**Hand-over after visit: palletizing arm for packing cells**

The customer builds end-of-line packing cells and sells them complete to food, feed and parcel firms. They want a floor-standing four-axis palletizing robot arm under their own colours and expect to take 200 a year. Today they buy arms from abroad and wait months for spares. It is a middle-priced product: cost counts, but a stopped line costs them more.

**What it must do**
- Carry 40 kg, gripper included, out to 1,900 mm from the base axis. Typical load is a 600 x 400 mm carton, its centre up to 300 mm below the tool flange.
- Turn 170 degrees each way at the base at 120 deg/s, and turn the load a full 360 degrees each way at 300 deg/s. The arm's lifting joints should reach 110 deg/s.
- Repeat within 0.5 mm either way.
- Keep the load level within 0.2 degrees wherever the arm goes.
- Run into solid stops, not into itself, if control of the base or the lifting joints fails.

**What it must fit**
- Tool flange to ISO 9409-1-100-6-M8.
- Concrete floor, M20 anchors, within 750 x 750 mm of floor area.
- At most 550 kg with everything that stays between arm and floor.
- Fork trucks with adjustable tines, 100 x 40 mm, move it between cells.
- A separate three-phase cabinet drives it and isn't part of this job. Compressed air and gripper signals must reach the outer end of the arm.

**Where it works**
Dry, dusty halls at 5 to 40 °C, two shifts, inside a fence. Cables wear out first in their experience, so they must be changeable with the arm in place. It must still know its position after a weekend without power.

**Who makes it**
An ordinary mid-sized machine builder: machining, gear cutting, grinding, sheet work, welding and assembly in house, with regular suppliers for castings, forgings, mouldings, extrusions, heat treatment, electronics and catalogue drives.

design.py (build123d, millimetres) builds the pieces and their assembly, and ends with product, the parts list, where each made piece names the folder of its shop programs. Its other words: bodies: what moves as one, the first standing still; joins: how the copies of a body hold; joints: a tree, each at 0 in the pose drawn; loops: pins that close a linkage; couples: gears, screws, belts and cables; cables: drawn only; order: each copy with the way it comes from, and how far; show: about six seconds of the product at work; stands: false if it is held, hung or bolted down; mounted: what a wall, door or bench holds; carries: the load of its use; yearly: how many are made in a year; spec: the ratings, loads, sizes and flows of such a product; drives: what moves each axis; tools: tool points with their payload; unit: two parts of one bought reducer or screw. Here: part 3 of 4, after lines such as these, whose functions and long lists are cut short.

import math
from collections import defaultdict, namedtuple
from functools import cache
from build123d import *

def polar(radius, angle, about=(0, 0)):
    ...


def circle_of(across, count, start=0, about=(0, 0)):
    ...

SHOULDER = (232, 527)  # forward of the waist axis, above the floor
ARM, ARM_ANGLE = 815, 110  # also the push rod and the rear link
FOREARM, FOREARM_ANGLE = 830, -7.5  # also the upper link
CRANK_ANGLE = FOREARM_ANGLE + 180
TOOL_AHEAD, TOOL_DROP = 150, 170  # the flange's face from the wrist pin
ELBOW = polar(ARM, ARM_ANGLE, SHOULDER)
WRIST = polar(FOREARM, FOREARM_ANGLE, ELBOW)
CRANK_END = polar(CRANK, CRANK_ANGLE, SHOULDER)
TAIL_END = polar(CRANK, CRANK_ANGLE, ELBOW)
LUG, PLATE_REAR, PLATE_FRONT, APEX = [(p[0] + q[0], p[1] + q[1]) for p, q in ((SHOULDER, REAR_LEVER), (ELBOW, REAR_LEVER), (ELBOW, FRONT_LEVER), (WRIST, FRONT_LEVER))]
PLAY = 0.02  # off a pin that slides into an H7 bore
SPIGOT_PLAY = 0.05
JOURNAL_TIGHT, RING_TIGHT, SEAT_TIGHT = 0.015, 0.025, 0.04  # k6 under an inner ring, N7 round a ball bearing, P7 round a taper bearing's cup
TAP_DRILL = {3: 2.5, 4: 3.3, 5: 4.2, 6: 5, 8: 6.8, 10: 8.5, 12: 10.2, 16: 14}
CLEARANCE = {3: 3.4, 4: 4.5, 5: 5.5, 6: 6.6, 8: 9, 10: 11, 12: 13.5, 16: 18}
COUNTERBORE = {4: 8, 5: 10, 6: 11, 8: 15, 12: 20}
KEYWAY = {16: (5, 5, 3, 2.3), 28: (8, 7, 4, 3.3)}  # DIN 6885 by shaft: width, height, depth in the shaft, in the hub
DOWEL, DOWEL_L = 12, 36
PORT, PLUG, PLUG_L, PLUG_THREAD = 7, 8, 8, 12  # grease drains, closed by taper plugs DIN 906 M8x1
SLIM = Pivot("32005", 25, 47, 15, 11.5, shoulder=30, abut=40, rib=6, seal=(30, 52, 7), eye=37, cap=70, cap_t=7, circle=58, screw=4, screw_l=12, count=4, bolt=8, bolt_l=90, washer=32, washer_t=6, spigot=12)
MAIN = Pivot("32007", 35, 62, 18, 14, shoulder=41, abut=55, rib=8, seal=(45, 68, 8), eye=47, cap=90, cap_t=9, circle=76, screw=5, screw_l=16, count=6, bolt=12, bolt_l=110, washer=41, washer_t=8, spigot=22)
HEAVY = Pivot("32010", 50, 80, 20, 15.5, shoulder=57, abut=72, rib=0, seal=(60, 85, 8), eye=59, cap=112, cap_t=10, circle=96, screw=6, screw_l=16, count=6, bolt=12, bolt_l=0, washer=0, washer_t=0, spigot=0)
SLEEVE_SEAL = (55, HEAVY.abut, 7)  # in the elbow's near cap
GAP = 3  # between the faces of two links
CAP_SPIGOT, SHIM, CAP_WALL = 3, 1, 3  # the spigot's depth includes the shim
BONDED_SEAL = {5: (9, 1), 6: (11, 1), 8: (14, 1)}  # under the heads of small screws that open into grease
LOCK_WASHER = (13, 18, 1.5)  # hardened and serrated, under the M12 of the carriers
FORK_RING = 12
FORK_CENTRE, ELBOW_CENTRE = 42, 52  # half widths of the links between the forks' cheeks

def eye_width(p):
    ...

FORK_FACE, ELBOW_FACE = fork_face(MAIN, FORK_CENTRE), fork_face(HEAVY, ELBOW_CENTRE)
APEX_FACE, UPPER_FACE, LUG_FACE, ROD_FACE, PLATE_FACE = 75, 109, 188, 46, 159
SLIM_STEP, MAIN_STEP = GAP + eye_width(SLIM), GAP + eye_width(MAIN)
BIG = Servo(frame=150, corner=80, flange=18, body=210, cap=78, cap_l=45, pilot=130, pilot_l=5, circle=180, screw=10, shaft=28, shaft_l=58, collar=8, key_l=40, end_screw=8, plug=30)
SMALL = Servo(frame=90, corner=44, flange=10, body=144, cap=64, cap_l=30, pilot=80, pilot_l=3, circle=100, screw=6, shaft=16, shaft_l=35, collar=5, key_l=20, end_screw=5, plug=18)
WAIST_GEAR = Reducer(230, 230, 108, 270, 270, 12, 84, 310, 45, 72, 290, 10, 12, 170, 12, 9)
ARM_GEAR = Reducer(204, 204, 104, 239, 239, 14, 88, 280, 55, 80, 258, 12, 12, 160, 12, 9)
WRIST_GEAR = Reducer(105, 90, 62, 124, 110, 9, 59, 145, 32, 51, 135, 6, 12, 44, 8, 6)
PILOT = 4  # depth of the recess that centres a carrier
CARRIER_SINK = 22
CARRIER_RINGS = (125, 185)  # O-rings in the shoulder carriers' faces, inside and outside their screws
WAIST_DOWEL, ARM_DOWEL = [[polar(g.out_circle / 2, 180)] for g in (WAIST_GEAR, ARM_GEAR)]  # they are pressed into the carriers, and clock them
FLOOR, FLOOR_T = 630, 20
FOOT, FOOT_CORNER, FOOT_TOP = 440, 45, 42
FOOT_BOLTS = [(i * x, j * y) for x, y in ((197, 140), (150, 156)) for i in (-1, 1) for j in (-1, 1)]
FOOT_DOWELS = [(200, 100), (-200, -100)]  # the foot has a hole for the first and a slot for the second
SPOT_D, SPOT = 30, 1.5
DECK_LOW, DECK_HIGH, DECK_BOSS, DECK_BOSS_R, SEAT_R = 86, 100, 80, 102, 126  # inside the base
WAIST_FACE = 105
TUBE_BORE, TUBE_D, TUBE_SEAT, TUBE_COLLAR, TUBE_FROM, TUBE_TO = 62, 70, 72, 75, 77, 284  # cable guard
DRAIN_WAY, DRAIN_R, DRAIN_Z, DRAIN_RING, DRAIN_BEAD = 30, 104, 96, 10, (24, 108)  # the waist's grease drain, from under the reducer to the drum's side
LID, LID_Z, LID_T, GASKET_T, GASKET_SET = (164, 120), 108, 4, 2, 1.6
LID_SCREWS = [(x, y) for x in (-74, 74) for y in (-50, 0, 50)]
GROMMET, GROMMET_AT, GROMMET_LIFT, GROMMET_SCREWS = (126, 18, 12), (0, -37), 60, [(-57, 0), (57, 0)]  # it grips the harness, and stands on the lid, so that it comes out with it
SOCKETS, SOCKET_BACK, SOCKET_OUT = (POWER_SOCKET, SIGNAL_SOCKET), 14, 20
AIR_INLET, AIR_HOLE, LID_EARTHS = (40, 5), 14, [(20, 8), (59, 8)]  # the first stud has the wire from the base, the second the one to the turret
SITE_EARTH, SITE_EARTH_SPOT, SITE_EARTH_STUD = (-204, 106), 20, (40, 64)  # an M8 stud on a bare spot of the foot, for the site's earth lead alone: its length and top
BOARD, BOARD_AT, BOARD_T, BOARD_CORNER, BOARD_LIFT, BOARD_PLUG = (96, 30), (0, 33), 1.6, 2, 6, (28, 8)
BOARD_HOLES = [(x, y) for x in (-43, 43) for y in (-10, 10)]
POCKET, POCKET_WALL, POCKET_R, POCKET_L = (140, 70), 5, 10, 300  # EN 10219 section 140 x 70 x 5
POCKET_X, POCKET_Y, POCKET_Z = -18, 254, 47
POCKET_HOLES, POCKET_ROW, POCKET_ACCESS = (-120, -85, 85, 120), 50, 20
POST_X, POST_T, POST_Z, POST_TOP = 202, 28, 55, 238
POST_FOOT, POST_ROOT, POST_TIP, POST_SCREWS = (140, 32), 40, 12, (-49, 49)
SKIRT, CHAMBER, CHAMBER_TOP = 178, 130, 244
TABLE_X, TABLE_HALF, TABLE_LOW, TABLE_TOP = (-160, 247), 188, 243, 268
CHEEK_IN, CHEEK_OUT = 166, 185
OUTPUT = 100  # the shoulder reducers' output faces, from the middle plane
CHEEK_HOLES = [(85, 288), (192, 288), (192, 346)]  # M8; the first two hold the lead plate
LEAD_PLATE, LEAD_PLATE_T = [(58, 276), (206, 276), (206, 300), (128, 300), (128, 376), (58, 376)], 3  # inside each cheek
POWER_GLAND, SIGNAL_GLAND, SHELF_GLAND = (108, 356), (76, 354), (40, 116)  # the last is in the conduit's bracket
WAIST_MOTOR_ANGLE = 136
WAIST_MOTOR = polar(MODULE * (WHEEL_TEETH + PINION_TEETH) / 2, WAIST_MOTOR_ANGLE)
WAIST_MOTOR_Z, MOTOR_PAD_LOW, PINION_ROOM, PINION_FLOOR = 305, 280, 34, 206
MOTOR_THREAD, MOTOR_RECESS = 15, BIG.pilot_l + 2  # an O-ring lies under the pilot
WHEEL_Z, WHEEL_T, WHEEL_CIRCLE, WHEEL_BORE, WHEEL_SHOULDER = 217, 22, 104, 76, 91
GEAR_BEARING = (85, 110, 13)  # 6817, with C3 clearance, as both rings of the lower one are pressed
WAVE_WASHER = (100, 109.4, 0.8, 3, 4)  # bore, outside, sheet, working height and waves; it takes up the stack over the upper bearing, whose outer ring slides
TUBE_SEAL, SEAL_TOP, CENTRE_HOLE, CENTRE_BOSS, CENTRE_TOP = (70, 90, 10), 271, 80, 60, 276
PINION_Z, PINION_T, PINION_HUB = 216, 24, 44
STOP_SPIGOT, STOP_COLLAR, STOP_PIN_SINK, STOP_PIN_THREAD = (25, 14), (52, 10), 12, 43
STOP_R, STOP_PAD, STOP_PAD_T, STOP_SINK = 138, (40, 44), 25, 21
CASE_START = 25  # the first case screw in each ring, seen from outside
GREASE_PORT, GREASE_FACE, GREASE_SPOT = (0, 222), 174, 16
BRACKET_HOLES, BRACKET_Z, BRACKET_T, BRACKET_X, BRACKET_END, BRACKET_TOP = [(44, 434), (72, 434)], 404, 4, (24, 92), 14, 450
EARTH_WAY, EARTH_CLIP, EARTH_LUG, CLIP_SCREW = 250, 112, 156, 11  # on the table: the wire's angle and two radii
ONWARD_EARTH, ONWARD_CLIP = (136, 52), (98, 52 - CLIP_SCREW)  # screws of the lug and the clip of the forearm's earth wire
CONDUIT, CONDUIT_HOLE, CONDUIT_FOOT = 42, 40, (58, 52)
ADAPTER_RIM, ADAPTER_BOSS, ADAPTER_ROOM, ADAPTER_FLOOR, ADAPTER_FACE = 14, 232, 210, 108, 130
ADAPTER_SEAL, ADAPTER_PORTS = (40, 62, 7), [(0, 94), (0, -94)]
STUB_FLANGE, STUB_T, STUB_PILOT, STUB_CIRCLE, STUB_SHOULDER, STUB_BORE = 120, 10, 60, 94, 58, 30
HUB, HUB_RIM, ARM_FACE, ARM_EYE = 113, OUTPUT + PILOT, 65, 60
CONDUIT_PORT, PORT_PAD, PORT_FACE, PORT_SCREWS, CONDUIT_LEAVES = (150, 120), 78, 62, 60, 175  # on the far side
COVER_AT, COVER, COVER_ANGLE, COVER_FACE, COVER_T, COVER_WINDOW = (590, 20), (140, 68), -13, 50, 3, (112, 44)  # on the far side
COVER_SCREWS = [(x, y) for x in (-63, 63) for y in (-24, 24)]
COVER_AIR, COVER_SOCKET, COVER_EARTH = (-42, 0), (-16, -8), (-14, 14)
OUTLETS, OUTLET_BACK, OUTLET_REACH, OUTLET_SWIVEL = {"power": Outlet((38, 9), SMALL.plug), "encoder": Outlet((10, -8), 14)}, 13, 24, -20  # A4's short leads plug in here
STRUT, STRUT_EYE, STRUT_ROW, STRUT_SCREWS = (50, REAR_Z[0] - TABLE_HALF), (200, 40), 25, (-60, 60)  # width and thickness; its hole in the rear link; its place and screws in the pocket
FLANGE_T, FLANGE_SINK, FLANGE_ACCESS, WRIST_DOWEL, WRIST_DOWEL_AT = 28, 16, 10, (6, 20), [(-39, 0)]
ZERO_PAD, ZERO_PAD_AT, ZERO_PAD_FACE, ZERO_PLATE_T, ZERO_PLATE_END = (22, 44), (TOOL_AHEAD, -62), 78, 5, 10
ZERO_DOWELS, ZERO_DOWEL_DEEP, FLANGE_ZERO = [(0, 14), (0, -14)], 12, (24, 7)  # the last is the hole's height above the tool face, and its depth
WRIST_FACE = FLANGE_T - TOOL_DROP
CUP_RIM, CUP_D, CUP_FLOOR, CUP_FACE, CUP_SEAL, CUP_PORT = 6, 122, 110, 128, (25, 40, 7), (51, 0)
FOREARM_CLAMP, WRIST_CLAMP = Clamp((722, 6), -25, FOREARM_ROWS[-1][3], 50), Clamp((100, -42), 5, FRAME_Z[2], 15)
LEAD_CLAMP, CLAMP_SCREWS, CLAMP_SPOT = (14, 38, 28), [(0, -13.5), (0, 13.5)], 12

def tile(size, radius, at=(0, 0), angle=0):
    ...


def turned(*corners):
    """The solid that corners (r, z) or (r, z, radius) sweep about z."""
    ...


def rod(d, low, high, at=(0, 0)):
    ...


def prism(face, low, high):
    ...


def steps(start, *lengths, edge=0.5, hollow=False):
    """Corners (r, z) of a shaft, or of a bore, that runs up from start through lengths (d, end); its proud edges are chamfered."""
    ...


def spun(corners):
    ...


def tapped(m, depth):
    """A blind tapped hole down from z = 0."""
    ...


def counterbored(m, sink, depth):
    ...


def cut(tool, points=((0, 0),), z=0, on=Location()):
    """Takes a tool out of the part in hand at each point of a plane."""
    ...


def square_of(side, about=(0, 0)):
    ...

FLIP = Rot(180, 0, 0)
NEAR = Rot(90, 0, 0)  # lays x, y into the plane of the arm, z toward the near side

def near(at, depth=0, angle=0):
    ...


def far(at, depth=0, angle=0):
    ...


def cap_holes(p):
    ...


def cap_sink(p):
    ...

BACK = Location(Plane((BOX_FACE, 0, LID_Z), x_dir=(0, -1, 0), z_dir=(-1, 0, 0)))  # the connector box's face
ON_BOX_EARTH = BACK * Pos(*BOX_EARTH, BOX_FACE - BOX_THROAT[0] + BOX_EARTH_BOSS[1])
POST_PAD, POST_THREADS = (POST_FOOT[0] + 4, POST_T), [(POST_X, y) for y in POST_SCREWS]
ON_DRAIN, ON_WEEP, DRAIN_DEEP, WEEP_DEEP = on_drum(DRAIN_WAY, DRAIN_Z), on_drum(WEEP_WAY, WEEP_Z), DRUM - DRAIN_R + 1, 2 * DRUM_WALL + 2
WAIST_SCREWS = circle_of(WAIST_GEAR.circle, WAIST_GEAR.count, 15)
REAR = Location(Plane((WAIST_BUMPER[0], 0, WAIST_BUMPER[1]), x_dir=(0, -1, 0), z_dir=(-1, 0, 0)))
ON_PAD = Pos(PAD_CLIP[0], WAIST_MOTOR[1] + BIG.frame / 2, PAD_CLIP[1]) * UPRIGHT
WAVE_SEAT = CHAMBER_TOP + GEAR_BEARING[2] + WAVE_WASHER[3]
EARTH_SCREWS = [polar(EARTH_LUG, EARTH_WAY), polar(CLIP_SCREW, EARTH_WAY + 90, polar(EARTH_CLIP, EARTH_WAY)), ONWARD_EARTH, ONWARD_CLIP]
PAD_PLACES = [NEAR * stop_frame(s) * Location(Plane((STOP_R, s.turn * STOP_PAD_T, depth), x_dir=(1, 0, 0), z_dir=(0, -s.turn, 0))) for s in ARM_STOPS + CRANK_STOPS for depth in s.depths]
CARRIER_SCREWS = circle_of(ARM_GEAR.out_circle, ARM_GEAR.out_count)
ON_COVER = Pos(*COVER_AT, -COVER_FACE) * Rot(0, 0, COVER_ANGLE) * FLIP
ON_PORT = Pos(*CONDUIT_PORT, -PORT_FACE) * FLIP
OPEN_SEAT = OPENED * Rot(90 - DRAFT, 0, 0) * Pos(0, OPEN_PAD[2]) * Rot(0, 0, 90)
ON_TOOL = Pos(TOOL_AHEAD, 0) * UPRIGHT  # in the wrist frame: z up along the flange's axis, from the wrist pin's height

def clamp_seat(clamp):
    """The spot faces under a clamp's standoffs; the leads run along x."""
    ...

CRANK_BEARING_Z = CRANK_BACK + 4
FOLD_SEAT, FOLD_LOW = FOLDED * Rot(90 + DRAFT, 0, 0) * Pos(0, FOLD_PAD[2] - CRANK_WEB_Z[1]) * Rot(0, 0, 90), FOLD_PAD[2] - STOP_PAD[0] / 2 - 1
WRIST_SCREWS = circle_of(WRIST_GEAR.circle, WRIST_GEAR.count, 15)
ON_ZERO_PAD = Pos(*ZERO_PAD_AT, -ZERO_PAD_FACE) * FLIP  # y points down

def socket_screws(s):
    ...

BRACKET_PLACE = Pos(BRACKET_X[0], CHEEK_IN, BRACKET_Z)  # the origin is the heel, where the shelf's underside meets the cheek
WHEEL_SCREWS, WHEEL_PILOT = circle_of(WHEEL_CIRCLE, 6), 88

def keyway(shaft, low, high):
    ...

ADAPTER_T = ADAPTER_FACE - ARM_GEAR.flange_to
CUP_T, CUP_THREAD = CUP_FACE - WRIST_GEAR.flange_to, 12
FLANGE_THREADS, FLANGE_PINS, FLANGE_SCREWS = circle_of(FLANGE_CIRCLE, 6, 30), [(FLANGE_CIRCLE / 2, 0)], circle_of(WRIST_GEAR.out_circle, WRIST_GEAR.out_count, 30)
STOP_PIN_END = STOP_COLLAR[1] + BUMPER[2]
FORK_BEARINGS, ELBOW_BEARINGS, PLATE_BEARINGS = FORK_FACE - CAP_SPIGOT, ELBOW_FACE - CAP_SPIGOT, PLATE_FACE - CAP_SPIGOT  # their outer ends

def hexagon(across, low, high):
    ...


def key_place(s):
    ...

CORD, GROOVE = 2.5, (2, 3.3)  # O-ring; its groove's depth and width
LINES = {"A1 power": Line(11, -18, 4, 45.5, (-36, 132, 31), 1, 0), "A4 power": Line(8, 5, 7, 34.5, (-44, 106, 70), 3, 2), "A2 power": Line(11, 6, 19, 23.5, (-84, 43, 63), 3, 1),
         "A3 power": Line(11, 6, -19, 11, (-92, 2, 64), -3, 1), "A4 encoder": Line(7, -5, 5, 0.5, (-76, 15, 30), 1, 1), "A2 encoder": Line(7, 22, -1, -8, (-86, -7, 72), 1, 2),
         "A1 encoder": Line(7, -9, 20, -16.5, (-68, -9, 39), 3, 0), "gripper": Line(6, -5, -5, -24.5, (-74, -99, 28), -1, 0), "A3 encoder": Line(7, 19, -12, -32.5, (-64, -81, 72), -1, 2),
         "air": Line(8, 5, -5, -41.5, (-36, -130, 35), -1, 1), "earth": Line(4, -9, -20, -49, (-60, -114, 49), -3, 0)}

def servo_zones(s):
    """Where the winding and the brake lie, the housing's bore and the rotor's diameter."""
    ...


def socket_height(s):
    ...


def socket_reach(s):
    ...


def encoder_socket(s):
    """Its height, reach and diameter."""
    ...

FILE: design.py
def make_servo_cap(s):
    z, reach, d = encoder_socket(s)
    with BuildPart() as part:
        add(turned((0, s.body), (s.cap / 2 + 2, s.body), (s.cap / 2, s.body + s.cap_l, 6), (0, s.body + s.cap_l)))
        add(Pos(0, 0, z) * Rot(0, 90, 0) * rod(d, 0, reach))
        cut(rod(s.cap - 8, s.body, s.body + s.cap_l - 4))
    return part.part


END_THREAD = {8: 22, 5: 15}


def make_servo_rotor(s):
    (low, high), _, _, core = servo_zones(s)
    with BuildPart() as rotor:
        add(spun(steps(-s.shaft_l, (s.shaft - PLAY, -s.collar), (s.shaft + 7, low), (core, high), (s.shaft + 7, s.body - 1), (10, s.body + 12))))
        with BuildSketch(key_place(s)):
            SlotOverall(s.key_l, KEYWAY[s.shaft][0])
        extrude(amount=KEYWAY[s.shaft][1], mode=Mode.SUBTRACT)
        cut(FLIP * tapped(s.end_screw, END_THREAD[s.end_screw]), z=-s.shaft_l)
    return rotor.part


def plug_length(s):
    return 2.9 * s.plug


def make_angled_plug(s):
    """It goes on along -z, and its cable leaves toward +x."""
    r, lift = s.plug / 2, 0.8 * s.plug
    with BuildPart() as plug:
        add(turned((0, -0.2 * s.plug), (r, -0.2 * s.plug), (r, 0.3 * s.plug), (0.85 * r, 0.3 * s.plug), (0.85 * r, lift + r, 0.6 * r), (0, lift + r)))
        add(Pos(0, 0, lift) * Rot(0, 90, 0) * spun(steps(0, (0.78 * s.plug, 1.1 * s.plug), (0.92 * s.plug, 2.3 * s.plug), (0.7 * s.plug, plug_length(s)), edge=1)))
        cut(rod(0.8 * s.plug, -s.plug, 0))
    return plug.part


def make_encoder_plug(s):
    _, _, d = encoder_socket(s)
    with BuildPart() as plug:
        add(spun(steps(-4, (d + 4, 0.4 * s.plug), (d + 1, 1.1 * s.plug), (0.8 * d, 1.4 * s.plug))))
        cut(rod(d, -4, 0))
    return plug.part


# Cycloidal reducers: the output face lies on z = 0, the motor is above; cranks, discs, pins and main bearings stay undrawn
def groove_at(g):
    return g.case_to - 4.5


def make_reducer_case(g, start=0):
    deep, wide = GROOVE
    with BuildPart() as case:
        add(spun(steps(g.case_from, (g.case - SPIGOT_PLAY, g.flange_from), (g.flange, g.flange_to), (g.spigot - SPIGOT_PLAY, g.case_to))))
        cut(rod(g.waist + 0.2, g.case_from, g.case_to))
        cut(rod(g.spigot, -wide / 2, wide / 2) - rod(g.spigot - 2 * deep, -wide / 2, wide / 2), z=groove_at(g))
        cut(rod(CLEARANCE[g.screw], g.flange_from, g.flange_to), circle_of(g.circle, g.count, start))
    return case.part


def face_groove(bore):
    """For an O-ring in an output face."""
    deep, wide = GROOVE
    return rod(bore + CORD + wide, 0, deep) - rod(bore + CORD - wide, 0, deep)


SLEEVE_FROM, SLEEVE_D, TUBE_RING_Z = 55, 116, 12


def make_waist_carrier():
    g, (deep, wide) = WAIST_GEAR, GROOVE
    with BuildPart() as carrier:
        add(spun(steps(0, (g.carrier - SPIGOT_PLAY, g.length))))
        cut(spun(steps(0, (TUBE_D + 0.5, SLEEVE_FROM - 2), (GEAR_BEARING[1] - 8, SLEEVE_FROM), (GEAR_BEARING[1] - RING_TIGHT, SLEEVE_FROM + GEAR_BEARING[2]), (SLEEVE_D + 2, g.length), hollow=True)))
        cut(rod(TUBE_D + 2 * deep, -wide / 2, wide / 2), z=TUBE_RING_Z)
        cut(FLIP * tapped(g.out_screw, 24), circle_of(g.out_circle, g.out_count))
        cut(rod(DOWEL, 0, DOWEL_L / 2 + 2), WAIST_DOWEL)
        cut(rod(PORT, 0, g.length), [polar(DRAIN_R, DRAIN_WAY)])
        cut(face_groove(DRAIN_RING), [polar(DRAIN_R, DRAIN_WAY)])
    return carrier.part


def make_waist_sleeve():
    """Its tapped holes run through, so that the six pins of a drift bear on the outer ring of the bearing under it."""
    top = WHEEL_Z - WAIST_FACE
    with BuildPart() as sleeve:
        add(spun(steps(SLEEVE_FROM, (GEAR_BEARING[0] + JOURNAL_TIGHT, SLEEVE_FROM + GEAR_BEARING[2]), (WHEEL_SHOULDER, SLEEVE_FROM + GEAR_BEARING[2] + 3), (SLEEVE_D, top), (WHEEL_PILOT - SPIGOT_PLAY, top + PILOT - 1))))
        cut(rod(WHEEL_BORE, SLEEVE_FROM, top + PILOT))
        cut(tapped(6, 13) + rod(TAP_DRILL[6], SLEEVE_FROM - top, 0), WHEEL_SCREWS, top)
    return sleeve.part


INPUT_FROM = {ARM_GEAR: 40, WRIST_GEAR: 25}


def make_arm_carrier():
    g = ARM_GEAR
    with BuildPart() as carrier:
        add(spun(steps(0, (g.carrier - SPIGOT_PLAY, g.length))))
        cut(rod(ADAPTER_SEAL[0] + 2, INPUT_FROM[g] - 1, g.length))
        cut(counterbored(g.out_screw, CARRIER_SINK, g.length), CARRIER_SCREWS, g.length)
        cut(rod(DOWEL, 0, DOWEL_L / 2), ARM_DOWEL)
        add([face_groove(bore) for bore in CARRIER_RINGS], mode=Mode.SUBTRACT)
    return carrier.part


def make_wrist_carrier():
    g = WRIST_GEAR
    with BuildPart() as carrier:
        add(spun(steps(0, (g.carrier - SPIGOT_PLAY, g.case_from - 1), (g.waist, g.length))))
        cut(rod(CUP_SEAL[0] + 2, INPUT_FROM[g] - 1, g.length))
        cut(FLIP * tapped(g.out_screw, 16), FLANGE_SCREWS)
        cut(rod(WRIST_DOWEL[0], 0, WRIST_DOWEL[1] / 2), WRIST_DOWEL_AT)
        cut(rod(PORT, 0, INPUT_FROM[g]) + rod(PLUG, 0, PLUG_THREAD))
    return carrier.part


INPUT_WEB = 12  # under the motor shaft's end


def make_input_gear(g, s, d, face):
    """Keyed on the motor's shaft, and drawn against its end by a screw."""
    end = face - s.shaft_l
    with BuildPart() as gear:
        add(spun(steps(INPUT_FROM[g], (d, face - s.collar - 1))))
        cut(rod(s.shaft, end, face) + keyway(s.shaft, end, face))
        cut(rod(CLEARANCE[s.end_screw], end - INPUT_WEB, end) + rod(COUNTERBORE[s.end_screw], 0, end - INPUT_WEB))
    return gear.part


def make_panel_socket(s):
    bore = s.shell - 5
    with BuildPart() as socket:
        add(prism(tile((s.flange, s.flange), 4), 0, s.flange_t))
        add(spun(steps(-SOCKET_BACK, (s.hole - 1, 0), (s.shell, SOCKET_OUT))))
        cut(rod(bore, 6, SOCKET_OUT))
        cut(prism(tile((3, 4), 0.5, (0, bore / 2)), 8, SOCKET_OUT))  # keyway for the plug
        cut(rod(CLEARANCE[s.screw], 0, s.flange_t), square_of(s.pitch))
    return socket.part


def make_bulkhead(thread, wall, across, out, bore):
    """A fitting in a wall that lies under z = 0, without its nut."""
    with BuildPart() as fitting:
        add(spun(steps(-wall - 8, (thread, 4), (across - 2, out))))
        add(hexagon(across, 0, 4))
        cut(rod(bore, -wall - 8, out))
    return fitting.part


def make_outlet(outlet):
    """It goes through the cover from inside, and so comes out with its lead; z = 0 on the cover's inner face."""
    with BuildPart() as socket:
        add(spun(steps(-OUTLET_BACK, (16, COVER_T + 8), (0.8 * outlet.plug, OUTLET_REACH))))
        add(hexagon(19, -4, 0))
        cut(rod(8.2, -OUTLET_BACK, 0))
    return socket.part


def make_lock_nut(thread, across):
    with BuildPart() as nut:
        add(hexagon(across, -5, 0))
        cut(rod(thread, -5, 0))
    return nut.part


Standoff = namedtuple("Standoff", "m across length stud thread")
STANDOFF_SIZES = {f"Standoff M{s.m}x{s.length}": s for s in (Standoff(3, 5.5, BOARD_LIFT, LID_T, 5.4), Standoff(5, 8, GROMMET_LIFT, LID_T, 10), Standoff(5, 8, FOREARM_CLAMP.lift, 7, 10), Standoff(5, 8, WRIST_CLAMP.lift, 8, 10))}


def make_standoff(s):
    with BuildPart() as standoff:
        add(hexagon(s.across, 0, s.length))
        add(rod(s.m, -s.stud, 0))
        cut(rod(s.m, s.length - s.thread, s.length))
    return standoff.part


PALM, BARREL, BARREL_END, SPRING_WASHER, CLIP_LEG = 1.2, 5.6, 16, 1.2, 1.6


def make_earth_lug():
    """The wire leaves toward +x."""
    with BuildPart() as lug:
        add(prism(tile((14, 8.5), 4, (2.75, 0)), 0, PALM))
        add(Pos(0, 0, BARREL / 2 + 0.1) * Rot(0, 90, 0) * (rod(BARREL, 7, BARREL_END) - rod(4.1, 9, BARREL_END)))
        cut(rod(5.3, 0, PALM))
    return lug.part


SPRING_WASHERS, NUTS, WASHER_M8 = {5: (9.2, SPRING_WASHER), 8: (14.8, 2)}, {5: (8, 4.7), 8: (13, 6.8)}, (8.4, 16, 1.6)  # DIN 127, ISO 4032, ISO 7089


def make_spring_washer(m):
    outside, thick = SPRING_WASHERS[m]
    with BuildPart() as washer:
        add(rod(outside, 0, thick))
        cut(rod(m + 0.1, 0, thick) + prism(tile((outside / 2, 0.4), 0.1, (0.4 * outside, 0)), 0, thick))
    return washer.part


def make_earth_nut(m):
    across, high = NUTS[m]
    with BuildPart() as nut:
        add(hexagon(across, 0, high))
        cut(rod(m, 0, high))
    return nut.part


def make_earth_stud():
    with BuildPart() as stud:
        add(spun(steps(-SITE_EARTH_STUD[0], (8, 0), edge=0.6)))
    return stud.part


def clip_loop(d):
    """Where a line of this diameter lies beside the clip's screw, and how high."""
    return 2 - CLIP_SCREW - d / 2, d / 2 + 2.4


def make_cable_clip(d):
    """The line runs along x."""
    y, z = clip_loop(d)
    along = Pos(0, y, z) * Rot(0, 90, 0)
    with BuildPart() as clip:
        add(prism(tile((12, 8 - y), 2, (0, 2 + y / 2)), 0, CLIP_LEG))
        add(along * rod(2 * z - 0.2, -7, 7))
        cut(along * rod(d + 0.1, -7, 7))
        cut(rod(5.3, 0, CLIP_LEG))
    return clip.part


ELBOW_LIFT, ELBOW_OUT, CONDUIT_GRIP = 36, 56, 48


def make_conduit_elbow():
    """Flanged; the conduit leaves toward +x."""
    with BuildPart() as elbow:
        add(prism(tile((PORT_PAD - 4, PORT_PAD - 4), 8), 0, 5))
        add(turned((0, 0), (26, 0), (26, ELBOW_LIFT + 28, 22), (0, ELBOW_LIFT + 28)))
        add(Pos(0, 0, ELBOW_LIFT) * Rot(0, 90, 0) * spun(steps(0, (CONDUIT + 6, ELBOW_OUT), edge=1)))
        cut(turned((0, 0), (22, 0), (22, ELBOW_LIFT + 24, 18), (0, ELBOW_LIFT + 24)))
        cut(Pos(0, 0, ELBOW_LIFT) * Rot(0, 90, 0) * rod(CONDUIT + 0.5, 0, ELBOW_OUT))
        cut(rod(CLEARANCE[5], 0, 5), square_of(PORT_SCREWS))
    return elbow.part


def make_conduit_fitting():
    with BuildPart() as fitting:
        add(make_bulkhead(CONDUIT_HOLE, BRACKET_T, 52, CONDUIT_GRIP, 34))
        cut(rod(CONDUIT + 0.5, 14, CONDUIT_GRIP))
    return fitting.part


# ======== Where each copy stands, on which link, and the order in which it is fitted
PLACES, BODIES, JOINS = defaultdict(list), defaultdict(list), []
CAP_SCREWS, COUNTERSUNK_SCREWS = {}, {}
UP, DOWN, NEAR_SIDE, FAR_SIDE = (0, 0, 1), (0, 0, -1), (0, -1, 0), (0, 1, 0)


def put(piece, body, place):
    PLACES[piece].append(place)
    BODIES[body].append(f"{piece}-{len(PLACES[piece])}")
    return BODIES[body][-1]


def spread(piece, body, on, points, z=0):
    return [put(piece, body, on * Pos(x, y, z)) for x, y in points]


def point(place, *local):
    return [round(v, 3) for v in (place * Pos(*local or (0, 0, 0))).position]


def way(place, *local):
    return [round(b - a, 3) for a, b in zip(point(place), point(place, *local or (0, 0, 1)))]


def step(copies, direction=None, travel=60):
    copies = [copies] if isinstance(copies, str) else copies
    return {"put": copies} if direction is None else {"put": copies, "from": way(direction) if isinstance(direction, Location) else list(direction), "travel": travel}


def group(name, steps_, direction, travel):
    return [{"group": name, "steps": steps_}, step("@" + name, direction, travel)]


def screws(m, length, body, on, points=((0, 0),), z=0, sunk=False):
    """Screws that bear on the plane z of a place, and the step that drives them."""
    name = f"{'Countersunk screw' if sunk else 'Screw'} M{m}x{length}"
    (COUNTERSUNK_SCREWS if sunk else CAP_SCREWS)[name] = (m, length)
    return step(spread(name, body, on, points, z), on, length + 15)


def sealed_screws(m, length, body, on, points=((0, 0),), z=0):
    return [step(spread(f"Bonded seal M{m}", body, on, points, z), on, 50), screws(m, length, body, on, points, z + BONDED_SEAL[m][1])]


def sideways(straight, *moves):
    """A step whose pieces are brought in from the side before their straight move."""
    return {"put": straight["put"], "path": [[v * straight["travel"] for v in straight["from"]], *map(list, moves)]}


def pressed(copy, into):
    JOINS.append([copy, into, "press"])
    return copy


def taper_bearing(p, place, housing, holder, shaft):
    """Its cup's back lies on the place; holder is the copy that takes the cup."""
    return [pressed(put(f"Bearing {p.bearing} cup", housing, place), holder), put(f"Bearing {p.bearing} cone", shaft, place)]


def ball_bearing(name, place, housing, holder, shaft, journal):
    """A ring without a holder or journal slides on its seat."""
    rings = [(put(f"Bearing {name} outer ring", housing, place), holder), (put(f"Bearing {name} inner ring", shaft, place), journal)]
    return [pressed(ring, seat) if seat else ring for ring, seat in rings]


def lip_seal(size, body, place, holder):
    return pressed(put("Lip seal {}x{}x{}".format(*size), body, place), holder)


def doweled(body, holder, on, points, z):
    return step([pressed(dowel, holder) for dowel in spread("Dowel", body, on, points, z - DOWEL_L / 2)], on, 30)


def capped(p, piece, face, body):
    return [step(put(piece, body, face), face, 30), screws(p.screw, p.screw_l, body, face, cap_holes(p), p.cap_t - cap_sink(p))]


def shimmed(p, piece, face, body):
    return [step(put(f"Shim {p.abut}x{p.od}", body, face * Pos(0, 0, -CAP_SPIGOT)), face, 20), *capped(p, piece, face, body)]


def one_sided(p, face, housing, eye, carrier, pin=None):
    """A pivot whose eye has its outer face here. The steps: all that is pressed in, on the bench; its pin; and all that slides on and closes it from the near side."""
    kind, back, rib = "Link" if p is SLIM else "Pivot", face * Pos(0, 0, -eye_width(p)), face * Pos(0, 0, -CAP_SPIGOT - p.wide - p.rib)
    inner, (cup, cone) = [taper_bearing(p, place, housing, eye, carrier) for place in (rib * FLIP, rib * Pos(0, 0, p.rib))]
    bench = [step(cup, face), step(inner, face * FLIP), step(lip_seal(p.seal, housing, back, eye), face * FLIP, 20)]
    closing = [step(put(f"{kind} spacer", carrier, rib), face),
               step(cone, face),
               step(put(f"{kind} washer", carrier, face * Pos(0, 0, -CAP_SPIGOT)), face, 20),
               screws(p.bolt, p.bolt_l if pin else 35, carrier, face, z=p.washer_t - CAP_SPIGOT, sunk=True),
               *capped(p, f"{kind} cap", face, housing)]
    return bench, pin and put(pin, carrier, back * Pos(0, 0, -GAP)), closing


def fork_seals(p, at, angle, half, housing, fork):
    """Pressed from inside against their shoulders, before the link goes in."""
    return [step(lip_seal(p.seal, housing, side * Pos(0, 0, half + GAP), fork), side * FLIP, 20) for side in (near(at, 0, angle), far(at, 0, angle))]


def forked(p, at, angle, half, housing, fork, centre, kind):
    """In each cheek a ring, which the seal's lip holds, and a bearing; then the headed pin from the far side."""
    out = []
    for side in (near(at, 0, angle), far(at, 0, angle)):
        out += [step(put(f"{kind} ring", centre, side * Pos(0, 0, half + FORK_RING) * FLIP), side),
                step(taper_bearing(p, side * Pos(0, 0, half + FORK_RING + p.wide) * FLIP, housing, fork, centre), side)]
    return [*out, step(put(f"{kind} pin", centre, near(at, 0, angle)), FAR_SIDE, 270)]


def main_fork(at, angle, housing, fork, centre):
    face = near(at, FORK_FACE, angle)
    return [*forked(MAIN, at, angle, FORK_CENTRE, housing, fork, centre, "Fork"),
            step(put("Pivot washer", centre, face * Pos(0, 0, -CAP_SPIGOT)), face, 20),
            screws(MAIN.bolt, 35, centre, face, z=MAIN.washer_t - CAP_SPIGOT, sunk=True),
            *shimmed(MAIN, "Pivot cap", face, housing), *shimmed(MAIN, "Pivot cap", far(at, FORK_FACE, angle), housing)]


def padded(body, place):
    return [step(put("Stop pad", body, place), place, 20), screws(6, 12, body, place, z=STOP_PAD_T - STOP_SINK)]


MOTORS = {}


def servo(s, axis, place, body, rotor_turn=0, cap_turn=0):
    """A servo with its key; its rotor is a body of its own."""
    kind = "Main servo" if s is BIG else "Wrist servo"
    turning, capping = place * Rot(0, 0, rotor_turn), place * Rot(0, 0, cap_turn)
    parts = {part: put(f"{kind} {part}", body, place) for part in ("housing", "stator", "brake", "encoder")}
    parts.update(cap=put(f"{kind} cap", body, capping), rotor=put(f"{kind} rotor", f"{axis} rotor", turning))
    MOTORS[axis] = dict(parts, servo=s, place=place, capping=capping, body=body)
    return [step(list(parts.values())), step(put("Key {}x{}x{}".format(*KEYWAY[s.shaft][:2], s.key_l), f"{axis} rotor", turning * key_place(s)), way(turning, 1, 0, 0), 20)]


def plugged(axis, leaves):
    """Both plugs of a servo; the power cable leaves the angled plug toward leaves."""
    motor = MOTORS[axis]
    s, kind = motor["servo"], "Main" if motor["servo"] is BIG else "Wrist"
    z, reach, _ = encoder_socket(s)
    motor["power"] = Location(Plane(point(motor["place"], socket_reach(s), 0, socket_height(s)), x_dir=leaves, z_dir=way(motor["place"], 1, 0, 0)))
    motor["signal"] = motor["capping"] * Pos(reach, 0, z) * Rot(0, 90, 0)
    return [step(pressed(put(f"{kind} power plug", motor["body"], motor["power"]), motor["housing"]), motor["power"], 20),
            step(pressed(put(f"{kind} encoder plug", motor["body"], motor["signal"]), motor["cap"]), motor["signal"], 20)]


def greased(body, on, points, z):
    """A nipple in the first port, a sealed drain screw in the second."""
    return [step(spread("Grease nipple", body, on, points[:1], z), on, 20), *sealed_screws(6, 8, body, on, points[1:], z)]


def o_ring(bore, body, place):
    return {"put": [put(f"O-ring {bore}x{CORD}", body, place)], "in_place": "opened"}


def face_ring(bore, body, place):
    return o_ring(bore, body, place * Pos(0, 0, GROOVE[0] / 2))


def case_ring(g, body, place):
    return o_ring(g.spigot - 2 * GROOVE[0], body, place * Pos(0, 0, groove_at(g)))


def bulkhead(piece, nut, body, on, points, wall):
    return [step(spread(piece, body, on, points, wall), on, 30), step(spread(nut, body, on, points), on * FLIP, 20)]


def clipped(piece, place):
    return [step(put(piece, "turret", place), place, 20), screws(5, 10, "turret", place, z=CLIP_LEG)]


def earthed(body, place):
    return [step(put("Earth lug", body, place), place, 20), step(put("Spring washer", body, place * Pos(0, 0, PALM)), place, 20)]


def earth_screw(body, place):
    return [*earthed(body, place), screws(5, 10, body, place, z=PALM + SPRING_WASHER)]


def earth_stud(body, place, wall):
    """A screw from outside through a tapped wall; lug, washer and nut go on inside."""
    return [screws(5, 14, body, place * FLIP, z=wall), *earthed(body, place), step(put("Earth nut", body, place * Pos(0, 0, PALM + SPRING_WASHER)), place, 20)]


def site_earth():
    """The first nut locks the stud on the bare iron; the site's lug goes between the washers."""
    moves, z = [step(put("Earth stud M8", "base", Pos(*SITE_EARTH, SITE_EARTH_STUD[1])), UP, 30)], FOOT_TOP - SPOT
    nut, washer = ("Earth nut M8", NUTS[8][1]), ("Earth washer M8", WASHER_M8[2])
    for piece, high in (nut, washer, washer, ("Spring washer M8", SPRING_WASHERS[8][1]), nut):
        moves.append(step(put(piece, "base", Pos(*SITE_EARTH, z)), UP, 30))
        z += high
    return moves


# ---- Base, with pockets, post and connector box
ORIGIN = Location()
LID_PLACE = BACK * Pos(0, 0, GASKET_SET)
BOARD_PLACE = LID_PLACE * Pos(*BOARD_AT, -BOARD_LIFT) * FLIP
GROMMET_PLACE = LID_PLACE * Pos(*GROMMET_AT, -GROMMET_LIFT) * FLIP
LID_LUGS, BASE_LUG = [LID_PLACE * Pos(*at) * FLIP * Rot(0, 0, heading) for at, heading in zip(LID_EARTHS, (180, 90))], ON_BOX_EARTH
TABLE_LUG, ONWARD_LUG = Pos(*EARTH_SCREWS[0], TABLE_TOP) * Rot(0, 0, EARTH_WAY + 180), Pos(*ONWARD_EARTH, TABLE_TOP) * Rot(0, 0, 180)
POST_PLACE = Pos(POST_X, 0, POST_Z) * Rot(0, -90, 0)
floor_plate, base = put("Floor plate", "base", ORIGIN), put("Base", "base", ORIGIN)
lid_steps = [
    step(put("Connector lid", "base", LID_PLACE)),
    *[move for name, s in zip(("Power socket", "Signal socket"), SOCKETS)
      for move in (step(spread(name, "base", LID_PLACE, [s.at], LID_T), BACK, 30), screws(s.screw, 8, "base", LID_PLACE, socket_screws(s), LID_T + s.flange_t))],
    *bulkhead("Air bulkhead", "Lock nut M14", "base", LID_PLACE, [AIR_INLET], LID_T),
    *[move for lug in LID_LUGS for move in earth_stud("base", lug, LID_T)],
    step(spread(f"Standoff M5x{GROMMET_LIFT}", "base", GROMMET_PLACE, GROMMET_SCREWS, -GROMMET_LIFT), GROMMET_PLACE, 20),
    step(put("Harness grommet", "base", GROMMET_PLACE), GROMMET_PLACE, 20),
    screws(5, 20, "base", GROMMET_PLACE, GROMMET_SCREWS, GROMMET[2]),
    step(spread(f"Standoff M3x{BOARD_LIFT}", "base", BOARD_PLACE, BOARD_HOLES, -BOARD_LIFT), BOARD_PLACE, 20),
    step(put("Battery board", "base", BOARD_PLACE), BOARD_PLACE, 20),
    screws(3, 6, "base", BOARD_PLACE, BOARD_HOLES, BOARD_T)]
base_steps = [
    step(base), step(guard_tube := pressed(put("Guard tube", "base", Pos(0, 0, TUBE_FROM)), base), DOWN, 240),
    step(pressed(put("Tube bush", "base", Pos(0, 0, TUBE_FROM) * FLIP), guard_tube), DOWN, 80), *earth_screw("base", BASE_LUG), *site_earth(),
    step(put("Drain plug", "base", ON_DRAIN), ON_DRAIN, 30),
    doweled("base", base, ORIGIN, [(POST_X, 0)], POST_Z), step(put("Stop post", "base", POST_PLACE), UP, 40), screws(16, 55, "base", ORIGIN, POST_THREADS, POST_Z + POST_FOOT[1] - SPOT)]
for turn in (0, 180):
    pocket = Pos(POCKET_X, POCKET_Y * (1 if turn else -1), POCKET_Z + POCKET[1] / 2) * Rot(0, 0, turn)
    base_steps += [step(put("Fork pocket", "base", pocket), UP, 140), screws(12, 25, "base", pocket, [(x, POCKET_ROW) for x in POCKET_HOLES], POCKET_WALL - POCKET[1] / 2)]
base_steps += [step(put("Lid gasket", "base", BACK), BACK, 40), step(spread("Gasket spacer", "base", BACK, LID_SCREWS), BACK, 20),
               *group("connector lid", lid_steps, BACK, 120), screws(5, 16, "base", LID_PLACE, LID_SCREWS, LID_T)]

# ---- A1: the carrier stands still on the base, the case turns with the turret
WAIST, GEAR_TURN = Pos(0, 0, WAIST_FACE), Rot(0, 0, WAIST_MOTOR_ANGLE)
turret = put("Turret", "turret", ORIGIN)
waist_carrier, waist_case, waist_sleeve = put("Waist reducer carrier", "base", WAIST), put("Waist reducer case", "turret", WAIST), put("Waist reducer input sleeve", "centre gear", WAIST * GEAR_TURN)
wheel = Pos(0, 0, WHEEL_Z) * GEAR_TURN

# No press force crosses the balls: the lower 6817 goes on the sleeve first, and into the carrier by its outer ring; for the upper one a fork under the gear's rim is the anvil
waist_reducer_steps = [
    step([waist_carrier, waist_case]), doweled("base", waist_carrier, WAIST * FLIP, WAIST_DOWEL, 0),
    *group("input sleeve", [step(waist_sleeve), step(ball_bearing("6817", WAIST * Pos(0, 0, SLEEVE_FROM), "base", waist_carrier, "centre gear", waist_sleeve), DOWN, 20)], UP, 80),
    step(centre_gear := put("Centre gear", "centre gear", wheel), UP, 30),
    screws(6, 25, "centre gear", wheel, WHEEL_SCREWS, WHEEL_T - 6.4),
    step(ball_bearing("6817", Pos(0, 0, CHAMBER_TOP), "turret", None, "centre gear", centre_gear), UP, 30),
    case_ring(WAIST_GEAR, "turret", WAIST), o_ring(TUBE_D - 1, "base", WAIST * Pos(0, 0, TUBE_RING_Z)), face_ring(DRAIN_RING, "base", WAIST * Pos(*polar(DRAIN_R, DRAIN_WAY)))]
stop_pin, stop_sleeve, grease_port = put("Stop pin", "turret", REAR), put("Stop sleeve", "turret", REAR * Pos(0, 0, STOP_COLLAR[1])), NEAR * Pos(*GREASE_PORT, -GREASE_FACE) * FLIP
JOINS.append([stop_sleeve, stop_pin, "glue"])
turret_steps = [
    step(turret),
    step(lip_seal(TUBE_SEAL, "turret", Pos(0, 0, SEAL_TOP) * FLIP, turret), DOWN, 120),
    step(put("Wave washer", "turret", Pos(0, 0, WAVE_SEAT - WAVE_WASHER[3])), DOWN, 100),
    *group("waist reducer", waist_reducer_steps, DOWN, 110),
    screws(10, 45, "turret", Pos(0, 0, WAIST_FACE + WAIST_GEAR.flange_from) * FLIP, WAIST_SCREWS),
    *group("bumper", [step(stop_pin), step(stop_sleeve, REAR, 40)], REAR, 30), screws(12, 70, "turret", REAR, z=STOP_PIN_END - STOP_PIN_SINK),
    step(put("Grease nipple", "turret", grease_port), grease_port, 20)]
base_steps += [*group("turret", turret_steps, UP, 220), screws(12, 45, "base", Pos(0, 0, DECK_BOSS) * FLIP, circle_of(WAIST_GEAR.out_circle, WAIST_GEAR.out_count)),
               step(pressed(put("Tube bush", "base", Pos(0, 0, TUBE_TO)), guard_tube), UP, 30)]
ORDER = [step(floor_plate), doweled("base", floor_plate, ORIGIN, FOOT_DOWELS, FLOOR_T), *group("base", base_steps, UP, 60)]
for end in (-1, 1):
    ORDER += [sideways(screws(16, 40, "base", ORIGIN, [at for at in FOOT_BOLTS if at[0] * end > 0], FOOT_TOP - SPOT), (end * 300, 0, 0))]
CLIPS = [Pos(*EARTH_SCREWS[1], TABLE_TOP) * Rot(0, 0, EARTH_WAY), Pos(*ONWARD_CLIP, TABLE_TOP) * Rot(0, 0, 180)]
for lug, clip in zip((TABLE_LUG, ONWARD_LUG), CLIPS):
    ORDER += [*earth_screw("turret", lug), *clipped("Cable clip", clip)]
ORDER += clipped("Lead clip", ON_PAD)
for side in (1, -1):
    plate, toward = NEAR * Pos(0, 0, side * (CHEEK_IN - LEAD_PLATE_T / 2) - LEAD_PLATE_T / 2), (0, side, 0)
    inward = lambda at: near(at, -CHEEK_IN) if side < 0 else far(at, -CHEEK_IN)
    glands = [move for piece, nut, at in (("Power gland", "Lock nut M20", POWER_GLAND), ("Cable gland", "Lock nut M16", SIGNAL_GLAND)) for move in bulkhead(piece, nut, "turret", inward(at), [(0, 0)], LEAD_PLATE_T)]
    lead_plate, plate_in = group(f"lead plate {side}", [step(put("Lead plate", "turret", plate)), *glands], toward, 80)
    ORDER += [lead_plate, sideways(plate_in, (-160, 0, 420)), *[sideways(screws(8, 20, "turret", inward(at), z=LEAD_PLATE_T), (0, side * 130, 30), (-300, 0, 300)) for at in CHEEK_HOLES[:2]]]
ORDER += [o_ring(BIG.pilot - 5, "turret", Pos(*WAIST_MOTOR, WAIST_MOTOR_Z - (BIG.pilot_l + MOTOR_RECESS) / 2))]
waist_motor, pinion_place = Pos(*WAIST_MOTOR, WAIST_MOTOR_Z) * Rot(0, 0, 180), Pos(*WAIST_MOTOR, PINION_Z) * GEAR_TURN
ORDER += group("waist motor", [
    *servo(BIG, "A1", waist_motor, "turret", WAIST_MOTOR_ANGLE - 180, 180),
    step(pinion := put("Waist pinion", "A1 rotor", pinion_place), DOWN, 70),
    step(put("Link washer", "A1 rotor", pinion_place * FLIP), DOWN, 20),
    screws(8, 55, "A1 rotor", pinion_place * FLIP, z=SLIM.washer_t, sunk=True)], UP, 120)
ORDER += [screws(10, 30, "turret", waist_motor, circle_of(BIG.circle, 4, 45), BIG.flange), *plugged("A1", DOWN)]
CONDUIT_PLACE = Pos(*CONDUIT_FOOT, BRACKET_Z)
bracket, bracket_in = group("conduit bracket", [step(put("Conduit bracket", "turret", BRACKET_PLACE)), *bulkhead("Conduit fitting", "Lock nut M40", "turret", CONDUIT_PLACE, [(0, 0)], BRACKET_T),
                                                *bulkhead("Cable gland", "Lock nut M16", "turret", Pos(*SHELF_GLAND, BRACKET_Z + BRACKET_T) * FLIP, [(0, 0)], BRACKET_T)], NEAR_SIDE, 115)
ORDER += [bracket, sideways(bracket_in, (0, 0, 320)), sideways(screws(8, 20, "turret", NEAR, BRACKET_HOLES, BRACKET_T - CHEEK_IN), (0, 0, 300))]
for place in PAD_PLACES:
    ORDER += padded("turret", place)

# ---- A2 and A3: the lower arm on the far reducer, the crank on the near one
ARM_PLACE, CRANK_PLACE = near(SHOULDER, 0, ARM_ANGLE), near(SHOULDER, 0, CRANK_ANGLE)
lower_arm, crank = put("Lower arm", "lower arm", ARM_PLACE), put("Crank", "crank", CRANK_PLACE)
stub = ARM_PLACE * Pos(0, 0, ARM_FACE - STUB_T)
crank_bench, crank_pin, crank_closing = one_sided(MAIN, near(CRANK_END, ROD_FACE + MAIN_STEP, CRANK_ANGLE), "crank", crank, "push rod", "Crank pin")
crank_steps = [step(crank), step(ball_bearing("6010", CRANK_PLACE * Pos(0, 0, CRANK_BEARING_Z), "crank", crank, "lower arm", None), NEAR_SIDE, 50),
               *padded("crank", CRANK_PLACE * FOLD_SEAT), *crank_bench, step(crank_pin, FAR_SIDE, 70)]
ORDER += group("arm and crank", [
    step(lower_arm), *fork_seals(HEAVY, ELBOW, ARM_ANGLE, ELBOW_CENTRE, "lower arm", lower_arm),
    step(put("Crank stub", "lower arm", stub), NEAR_SIDE, 40), screws(8, 25, "lower arm", stub, circle_of(STUB_CIRCLE, 6), STUB_T, sunk=True), *group("crank", crank_steps, NEAR_SIDE, 100)], (-0.14, 0, 1), 350)
UNITS = {}
for axis, side, body, angle in (("A2", far, "lower arm", ARM_ANGLE), ("A3", near, "crank", CRANK_ANGLE)):
    fixed, turning = side(SHOULDER, OUTPUT, 180), side(SHOULDER, OUTPUT, angle)
    adapter_place, motor = fixed * Pos(0, 0, ARM_GEAR.flange_to), fixed * Pos(0, 0, ADAPTER_FACE)
    case, carrier, gear = put("Arm reducer case", "turret", fixed), put("Arm reducer carrier", body, turning), put("Arm reducer input gear", f"{axis} rotor", fixed)
    adapter, UNITS[axis] = put("Shoulder adapter", "turret", adapter_place), [gear, carrier]
    ORDER += [
        *group(f"{axis} reducer", [step([case, carrier]), doweled(body, carrier, turning * FLIP, ARM_DOWEL, 1), case_ring(ARM_GEAR, "turret", fixed), *[face_ring(bore, body, turning) for bore in CARRIER_RINGS]], fixed, 120),
        step(spread("Lock washer M12", body, turning, CARRIER_SCREWS, ARM_GEAR.length - CARRIER_SINK), turning, 50),
        screws(12, 110, body, turning, CARRIER_SCREWS, ARM_GEAR.length - CARRIER_SINK + LOCK_WASHER[2]),
        *group(f"{axis} adapter", [step(adapter), step(lip_seal(ADAPTER_SEAL, "turret", fixed * Pos(0, 0, ADAPTER_FLOOR + 2 + ADAPTER_SEAL[2]) * FLIP, adapter), fixed, 40)], fixed, 60),
        screws(12, 60, "turret", adapter_place, circle_of(ARM_GEAR.circle, ARM_GEAR.count, CASE_START), ADAPTER_RIM),
        *greased("turret", adapter_place, ADAPTER_PORTS if side is far else ADAPTER_PORTS[::-1], ADAPTER_T),
        *group(f"{axis} motor", [*servo(BIG, axis, motor, "turret"), step(gear, fixed * FLIP, 70), *sealed_screws(8, 30, f"{axis} rotor", motor * FLIP, z=BIG.shaft_l + INPUT_WEB)], fixed, 120),
        screws(10, 30, "turret", motor, circle_of(BIG.circle, 4, 45), BIG.flange), *plugged(axis, DOWN)]

# ---- Forearm and push rod
FOREARM_PLACE = near(ELBOW, 0, FOREARM_ANGLE)
COVER_PLACE, PORT_PLACE = FOREARM_PLACE * ON_COVER, FOREARM_PLACE * ON_PORT * Rot(0, 0, -CONDUIT_LEAVES)
COVER_LUG = COVER_PLACE * Pos(*COVER_EARTH) * Rot(0, 0, 180) * FLIP
PLUG_PLACES = {kind: COVER_PLACE * Pos(*outlet.at, OUTLET_REACH) * Rot(0, 0, OUTLET_SWIVEL) for kind, outlet in OUTLETS.items()}
forearm, cover_plugs = put("Forearm", "forearm", FOREARM_PLACE), []
cover_steps = [step(put("Forearm cover", "forearm", COVER_PLACE)), *earth_stud("forearm", COVER_LUG, COVER_T), *bulkhead("Air bulkhead", "Lock nut M14", "forearm", COVER_PLACE, [COVER_AIR], COVER_T),
               *bulkhead("Gripper socket", "Lock nut M16", "forearm", COVER_PLACE * Pos(*COVER_SOCKET, COVER_T) * FLIP, [(0, 0)], COVER_T)]
for (kind, outlet), plug in zip(OUTLETS.items(), ("Wrist power plug", "Angled encoder plug")):
    place = COVER_PLACE * Pos(*outlet.at)
    cover_steps += [step(socket := put(f"{kind.title()} outlet", "forearm", place), NEAR_SIDE, 30), step(put("Lock nut M16", "forearm", place * Pos(0, 0, COVER_T) * FLIP), FAR_SIDE, 30)]
    cover_plugs += [step(pressed(put(plug, "forearm", PLUG_PLACES[kind]), socket), FAR_SIDE, 20)]
ORDER += [{"put": [put("Push rod", "push rod", near(CRANK_END, 0, ARM_ANGLE))], "path": [[0, MAIN.spigot + 3, 0], [-200, 0, 60]]}, *crank_closing,
          *group("forearm", [step(forearm), *fork_seals(MAIN, TAIL_END, FOREARM_ANGLE, FORK_CENTRE, "forearm", forearm), *padded("forearm", FOREARM_PLACE * OPEN_SEAT)], UP, 200),
          *forked(HEAVY, ELBOW, ARM_ANGLE, ELBOW_CENTRE, "lower arm", lower_arm, "forearm", "Elbow"),
          *shimmed(HEAVY, "Elbow cap", far(ELBOW, ELBOW_FACE, ARM_ANGLE), "lower arm"),
          step(put("Elbow sleeve", "forearm", near(ELBOW, ELBOW_BEARINGS)), NEAR_SIDE, 80),
          *shimmed(HEAVY, "Elbow seal cap", near(ELBOW, ELBOW_FACE, ARM_ANGLE), "lower arm"),
          step(lip_seal(SLEEVE_SEAL, "lower arm", near(ELBOW, ELBOW_FACE + HEAVY.cap_t - 1) * FLIP, "Elbow seal cap-1"), NEAR_SIDE, 70),
          *main_fork(TAIL_END, FOREARM_ANGLE, "forearm", forearm, "push rod"),
          step(put("Conduit elbow", "forearm", PORT_PLACE), FAR_SIDE, 30), screws(5, 14, "forearm", PORT_PLACE, square_of(PORT_SCREWS), 5),
          *group("forearm cover", cover_steps, FAR_SIDE, 40), screws(5, 12, "forearm", COVER_PLACE, COVER_SCREWS, COVER_T), *cover_plugs]

# ---- A4: reducer, adapter and motor go into the frame from below, as one
frame = put("Wrist frame", "wrist", near(WRIST))
TOOL_PLACE, zero_pad = near(WRIST) * ON_TOOL, near(WRIST) * ON_ZERO_PAD
fixed = TOOL_PLACE * Pos(0, 0, WRIST_FACE)
cup_place, wrist_motor, flange_place = fixed * Pos(0, 0, WRIST_GEAR.flange_to), fixed * Pos(0, 0, CUP_FACE) * Rot(0, 0, 90), TOOL_PLACE * Pos(0, 0, -TOOL_DROP)
case, carrier, gear = put("Wrist reducer case", "wrist", fixed), put("Wrist reducer carrier", "flange", fixed), put("Wrist reducer input gear", "A4 rotor", fixed * Rot(0, 0, 90))
cup, UNITS["A4"] = put("Wrist adapter", "wrist", cup_place), [gear, carrier]
wrist_drive_steps = [
    step([case, carrier]), case_ring(WRIST_GEAR, "wrist", fixed), step(put("Drain plug", "flange", fixed * FLIP), DOWN, 20),
    *group("A4 adapter", [step(cup), step(lip_seal(CUP_SEAL, "wrist", fixed * Pos(0, 0, CUP_FLOOR + 1 + CUP_SEAL[2]) * FLIP, cup), UP, 40)], UP, 40),
    *group("A4 motor", [*servo(SMALL, "A4", wrist_motor, "wrist"), step(gear, DOWN, 50), *sealed_screws(5, 25, "A4 rotor", wrist_motor * FLIP, z=SMALL.shaft_l + INPUT_WEB)], UP, 120),
    screws(6, 20, "wrist", wrist_motor, circle_of(SMALL.circle, 4, 45), SMALL.flange)]
ORDER += [*group("wrist", [step(frame), *fork_seals(MAIN, WRIST, 0, FORK_CENTRE, "wrist", frame), *group("A4 drive", wrist_drive_steps, DOWN, 280),
                           screws(6, 40, "wrist", fixed * Pos(0, 0, WRIST_GEAR.flange_from) * FLIP, WRIST_SCREWS),
                           step(spread("Angled grease nipple", "wrist", cup_place, [CUP_PORT], CUP_T), UP, 20),
                           step(pressed(spread("Wrist dowel", "flange", fixed, WRIST_DOWEL_AT, -WRIST_DOWEL[1] / 2)[0], carrier), DOWN, 20),
                           step(flange := put("Tool flange", "flange", flange_place), DOWN, 30),
                           screws(8, 25, "flange", flange_place * FLIP, FLANGE_SCREWS, -FLANGE_SINK), *plugged("A4", DOWN),
                           step([pressed(dowel, frame) for dowel in spread("Wrist dowel", "wrist", zero_pad, ZERO_DOWELS, -ZERO_DOWEL_DEEP)], FAR_SIDE, 20),
                           step(put("Zero plate", "wrist", zero_pad), FAR_SIDE, 20), screws(5, 14, "wrist", zero_pad, z=ZERO_PLATE_T)], (1, 0, 0), 150),
          *main_fork(WRIST, 0, "wrist", frame, "forearm")]
CLAMP_PLACES = {}
for body, link, clamp in (("forearm", FOREARM_PLACE, FOREARM_CLAMP), ("wrist", near(WRIST), WRIST_CLAMP)):
    seat = link * clamp_seat(clamp)
    CLAMP_PLACES[body] = seat * Pos(0, 0, clamp.lift)
    ORDER += [step(spread(f"Standoff M5x{clamp.lift}", body, seat, CLAMP_SCREWS), FAR_SIDE, 20), step(put("Lead clamp", body, CLAMP_PLACES[body]), FAR_SIDE, 20),
              screws(5, 35, body, CLAMP_PLACES[body], CLAMP_SCREWS, LEAD_CLAMP[2])]

# ---- The levelling links
upper_link, plate = put("Upper link", "upper link", near(PLATE_FRONT, 0, FOREARM_ANGLE)), put("Elbow plate", "elbow plate", near(ELBOW))
rear_link = put("Rear link", "rear link", near(LUG, 0, ARM_ANGLE))
for name, link, pivots in (
        ("upper link", upper_link, [(SLIM, near(APEX, APEX_FACE + SLIM_STEP, FOREARM_ANGLE), "wrist", "Link pin")]),
        ("elbow plate", plate, [(MAIN, near(ELBOW, PLATE_FACE), "forearm", None), (SLIM, near(PLATE_FRONT, UPPER_FACE + SLIM_STEP), "upper link", "Link pin")]),
        ("rear link", rear_link, [(SLIM, near(at, LUG_FACE + SLIM_STEP, ARM_ANGLE), carrier, "Link pin") for at, carrier in ((LUG, "turret"), (PLATE_REAR, "elbow plate"))])):
    benches, pins, closings = zip(*[one_sided(p, face, name, link, carrier, pin) for p, face, carrier, pin in pivots])
    ORDER += [step([pin for pin in pins if pin], NEAR_SIDE, 30), *group(name, [step(link), *sum(benches, [])], NEAR_SIDE, 120), *sum(closings, [])]

# ---- The transport strut, stowed under the roof of the near pocket
near_pocket, strut_height = PLACES["Fork pocket"][0], POCKET[1] / 2 - POCKET_WALL - STRUT[0] / 2
ORDER += [sideways(step(put("Transport strut", "base", near_pocket * Pos(0, STRUT_ROW, strut_height) * NEAR), DOWN, 6), (600, 0, 0)),
          screws(10, 30, "base", near_pocket, [(x, STRUT_ROW) for x in STRUT_SCREWS], POCKET[1] / 2)]


# ======== The harness
def cable(d, finish, *stations):
    """Stations are (body, point) or (body, point, direction); without a direction the cable runs on from the last point to the next."""
    through = []
    for k, (body, at, *direction) in enumerate(stations):
        heading = Vector(*direction[0]) if direction else (Vector(*at) - Vector(*stations[k - 1][1])).normalized() + (Vector(*stations[k + 1][1]) - Vector(*at)).normalized()
        through.append([body, [round(v, 3) for v in at], [round(v, 3) for v in heading.normalized()]])
    return {"d": d, "finish": finish, "through": through}


LOOP_AXIS, LOOP_OUT, LOOP_LOW, LOOP_PITCH = (92, 56), 146, 29, (6.5, 12)  # under the deck the lines run out to either side, and turn back about this axis


def harness(name, finish, start, *stations):
    """From start through the grommet that grips it, then loose: in a service loop round the room under the deck, and up the guard tube."""
    d, x, y, slot, via, column, row = LINES[name]
    across, z, side, bend = column * LOOP_PITCH[0], LOOP_LOW + row * LOOP_PITCH[1], math.copysign(1, column), max(3.5 * d, 27)
    ahead, axis = LOOP_AXIS[0], side * LOOP_AXIS[1]
    grip = [(point(GROMMET_PLACE, -slot, 0, depth), (1, 0, 0)) for depth in (0, GROMMET[2])]
    loop = [(via,), ((0, side * LOOP_OUT - across, z), (1, 0, 0)), ((ahead, 2 * axis - across, z), (1, 0, 0)), ((ahead + abs(axis - across), axis, z), (0, -side, 0))]
    rise = [((ahead, across, z), (-1, 0, 0)), ((x + bend, y, z), (-1, 0, 0)), ((x, y, z + bend), UP)]
    return cable(d, finish, *start, *[("base", *station) for station in grip + loop + rise], ("turret", (x, y, TUBE_TO), UP), *stations)


def at_lug(body, place, leaving):
    heading = 1 if leaving else -1
    return [(body, point(place, along, 0, BARREL / 2 + 0.1), way(place, heading, 0, 0)) for along in (BARREL_END - 6, BARREL_END)[::heading]]


def in_clip(place, d=4, heading=1):
    return "turret", point(place, 0, *clip_loop(d)), way(place, heading, 0, 0)


def socket_pin(s, x, y):
    return [("base", point(LID_PLACE, s.at[0] + x, s.at[1] + y, LID_T - SOCKET_BACK), (1, 0, 0))]


def into_plug(axis, kind):
    motor = MOTORS[axis]
    s = motor["servo"]
    if kind == "power":
        return motor["body"], point(motor["power"], plug_length(s), 0, 0.8 * s.plug), way(motor["power"], -1, 0, 0)
    return motor["body"], point(motor["signal"], 0, 0, 1.4 * s.plug), way(motor["signal"], 0, 0, -1)


def in_gland(side, at):
    return [("turret", (at[0], side * y, at[1]), (0, side, 0)) for y in (CHEEK_IN - 26, CHEEK_IN + 9)]


def shoulder_power(side):
    return [("turret", (44, side * 62, 350)), *in_gland(side, POWER_GLAND), ("turret", (118, side * 250, 342)), ("turret", (128, side * 335, 348))]


def shoulder_signal(side):
    return [("turret", (76, side * 42, 380)), *in_gland(side, SIGNAL_GLAND), *[("turret", (x, side * y, z)) for x, y, z in ((66, 235, 372), (32, 330, 418), (34, 410, 492), (84, 445, 526))]]


# The conduit hangs free between its two fittings, and passes behind the forearm from its tail to the port. It is 1,530 long; arm and crank need 1,460 at most, with bends of three diameters.
CONDUIT_WAY = [("turret", point(CONDUIT_PLACE, 0, 0, BRACKET_T + 16), UP), ("turret", (60, 53, 560)), ("turret", (64, 62, 690)), ("lower arm", (20, 80, 815)), ("lower arm", (-153, 92, 975)),
               ("lower arm", (-312, 100, 1098)), ("lower arm", (-366, 108, 1225)), ("forearm", point(FOREARM_PLACE, -250, 48, -112)), ("forearm", point(FOREARM_PLACE, -110, 122, -104)),
               ("forearm", point(PORT_PLACE, ELBOW_OUT - 14, 0, ELBOW_LIFT), way(PORT_PLACE, -1, 0, 0))]


def to_wrist(u, v, hole=None, back=OUTLET_BACK):
    """Through the conduit and along the forearm's hollow, to a hole of its cover; u, v is the place in the bundle."""
    path, conduit = [Vector(*station[1]) for station in CONDUIT_WAY], []
    for (body, *_), before, at, after in zip(CONDUIT_WAY[1:], path, path[1:], path[2:]):
        across = Vector(*FAR_SIDE).cross(after - before).normalized()
        conduit.append((body, [round(c, 3) for c in at + across * u + Vector(0, v, 0)]))
    lays = [Vector(u, v).rotate(Axis.Z, -50 * k) for k in (1, 2, 3)]
    inside = [("forearm", point(FOREARM_PLACE, x, y - lay.X, z - lay.Y)) for (x, y, z), lay in zip(((260, 104, 0), (440, 60, 0), (495, 42, 10)), lays)]
    return [("turret", point(CONDUIT_PLACE, u, v, -10), UP), ("turret", point(CONDUIT_PLACE, u, v, CONDUIT_GRIP), UP), *conduit,
            ("forearm", point(PORT_PLACE, ELBOW_OUT - 14, -u, ELBOW_LIFT + v), way(PORT_PLACE, -1, 0, 0)),
            ("forearm", point(PORT_PLACE, -v, -u, -4), NEAR_SIDE), *inside, *([("forearm", point(COVER_PLACE, *hole, -back), FAR_SIDE)] if hole else [])]
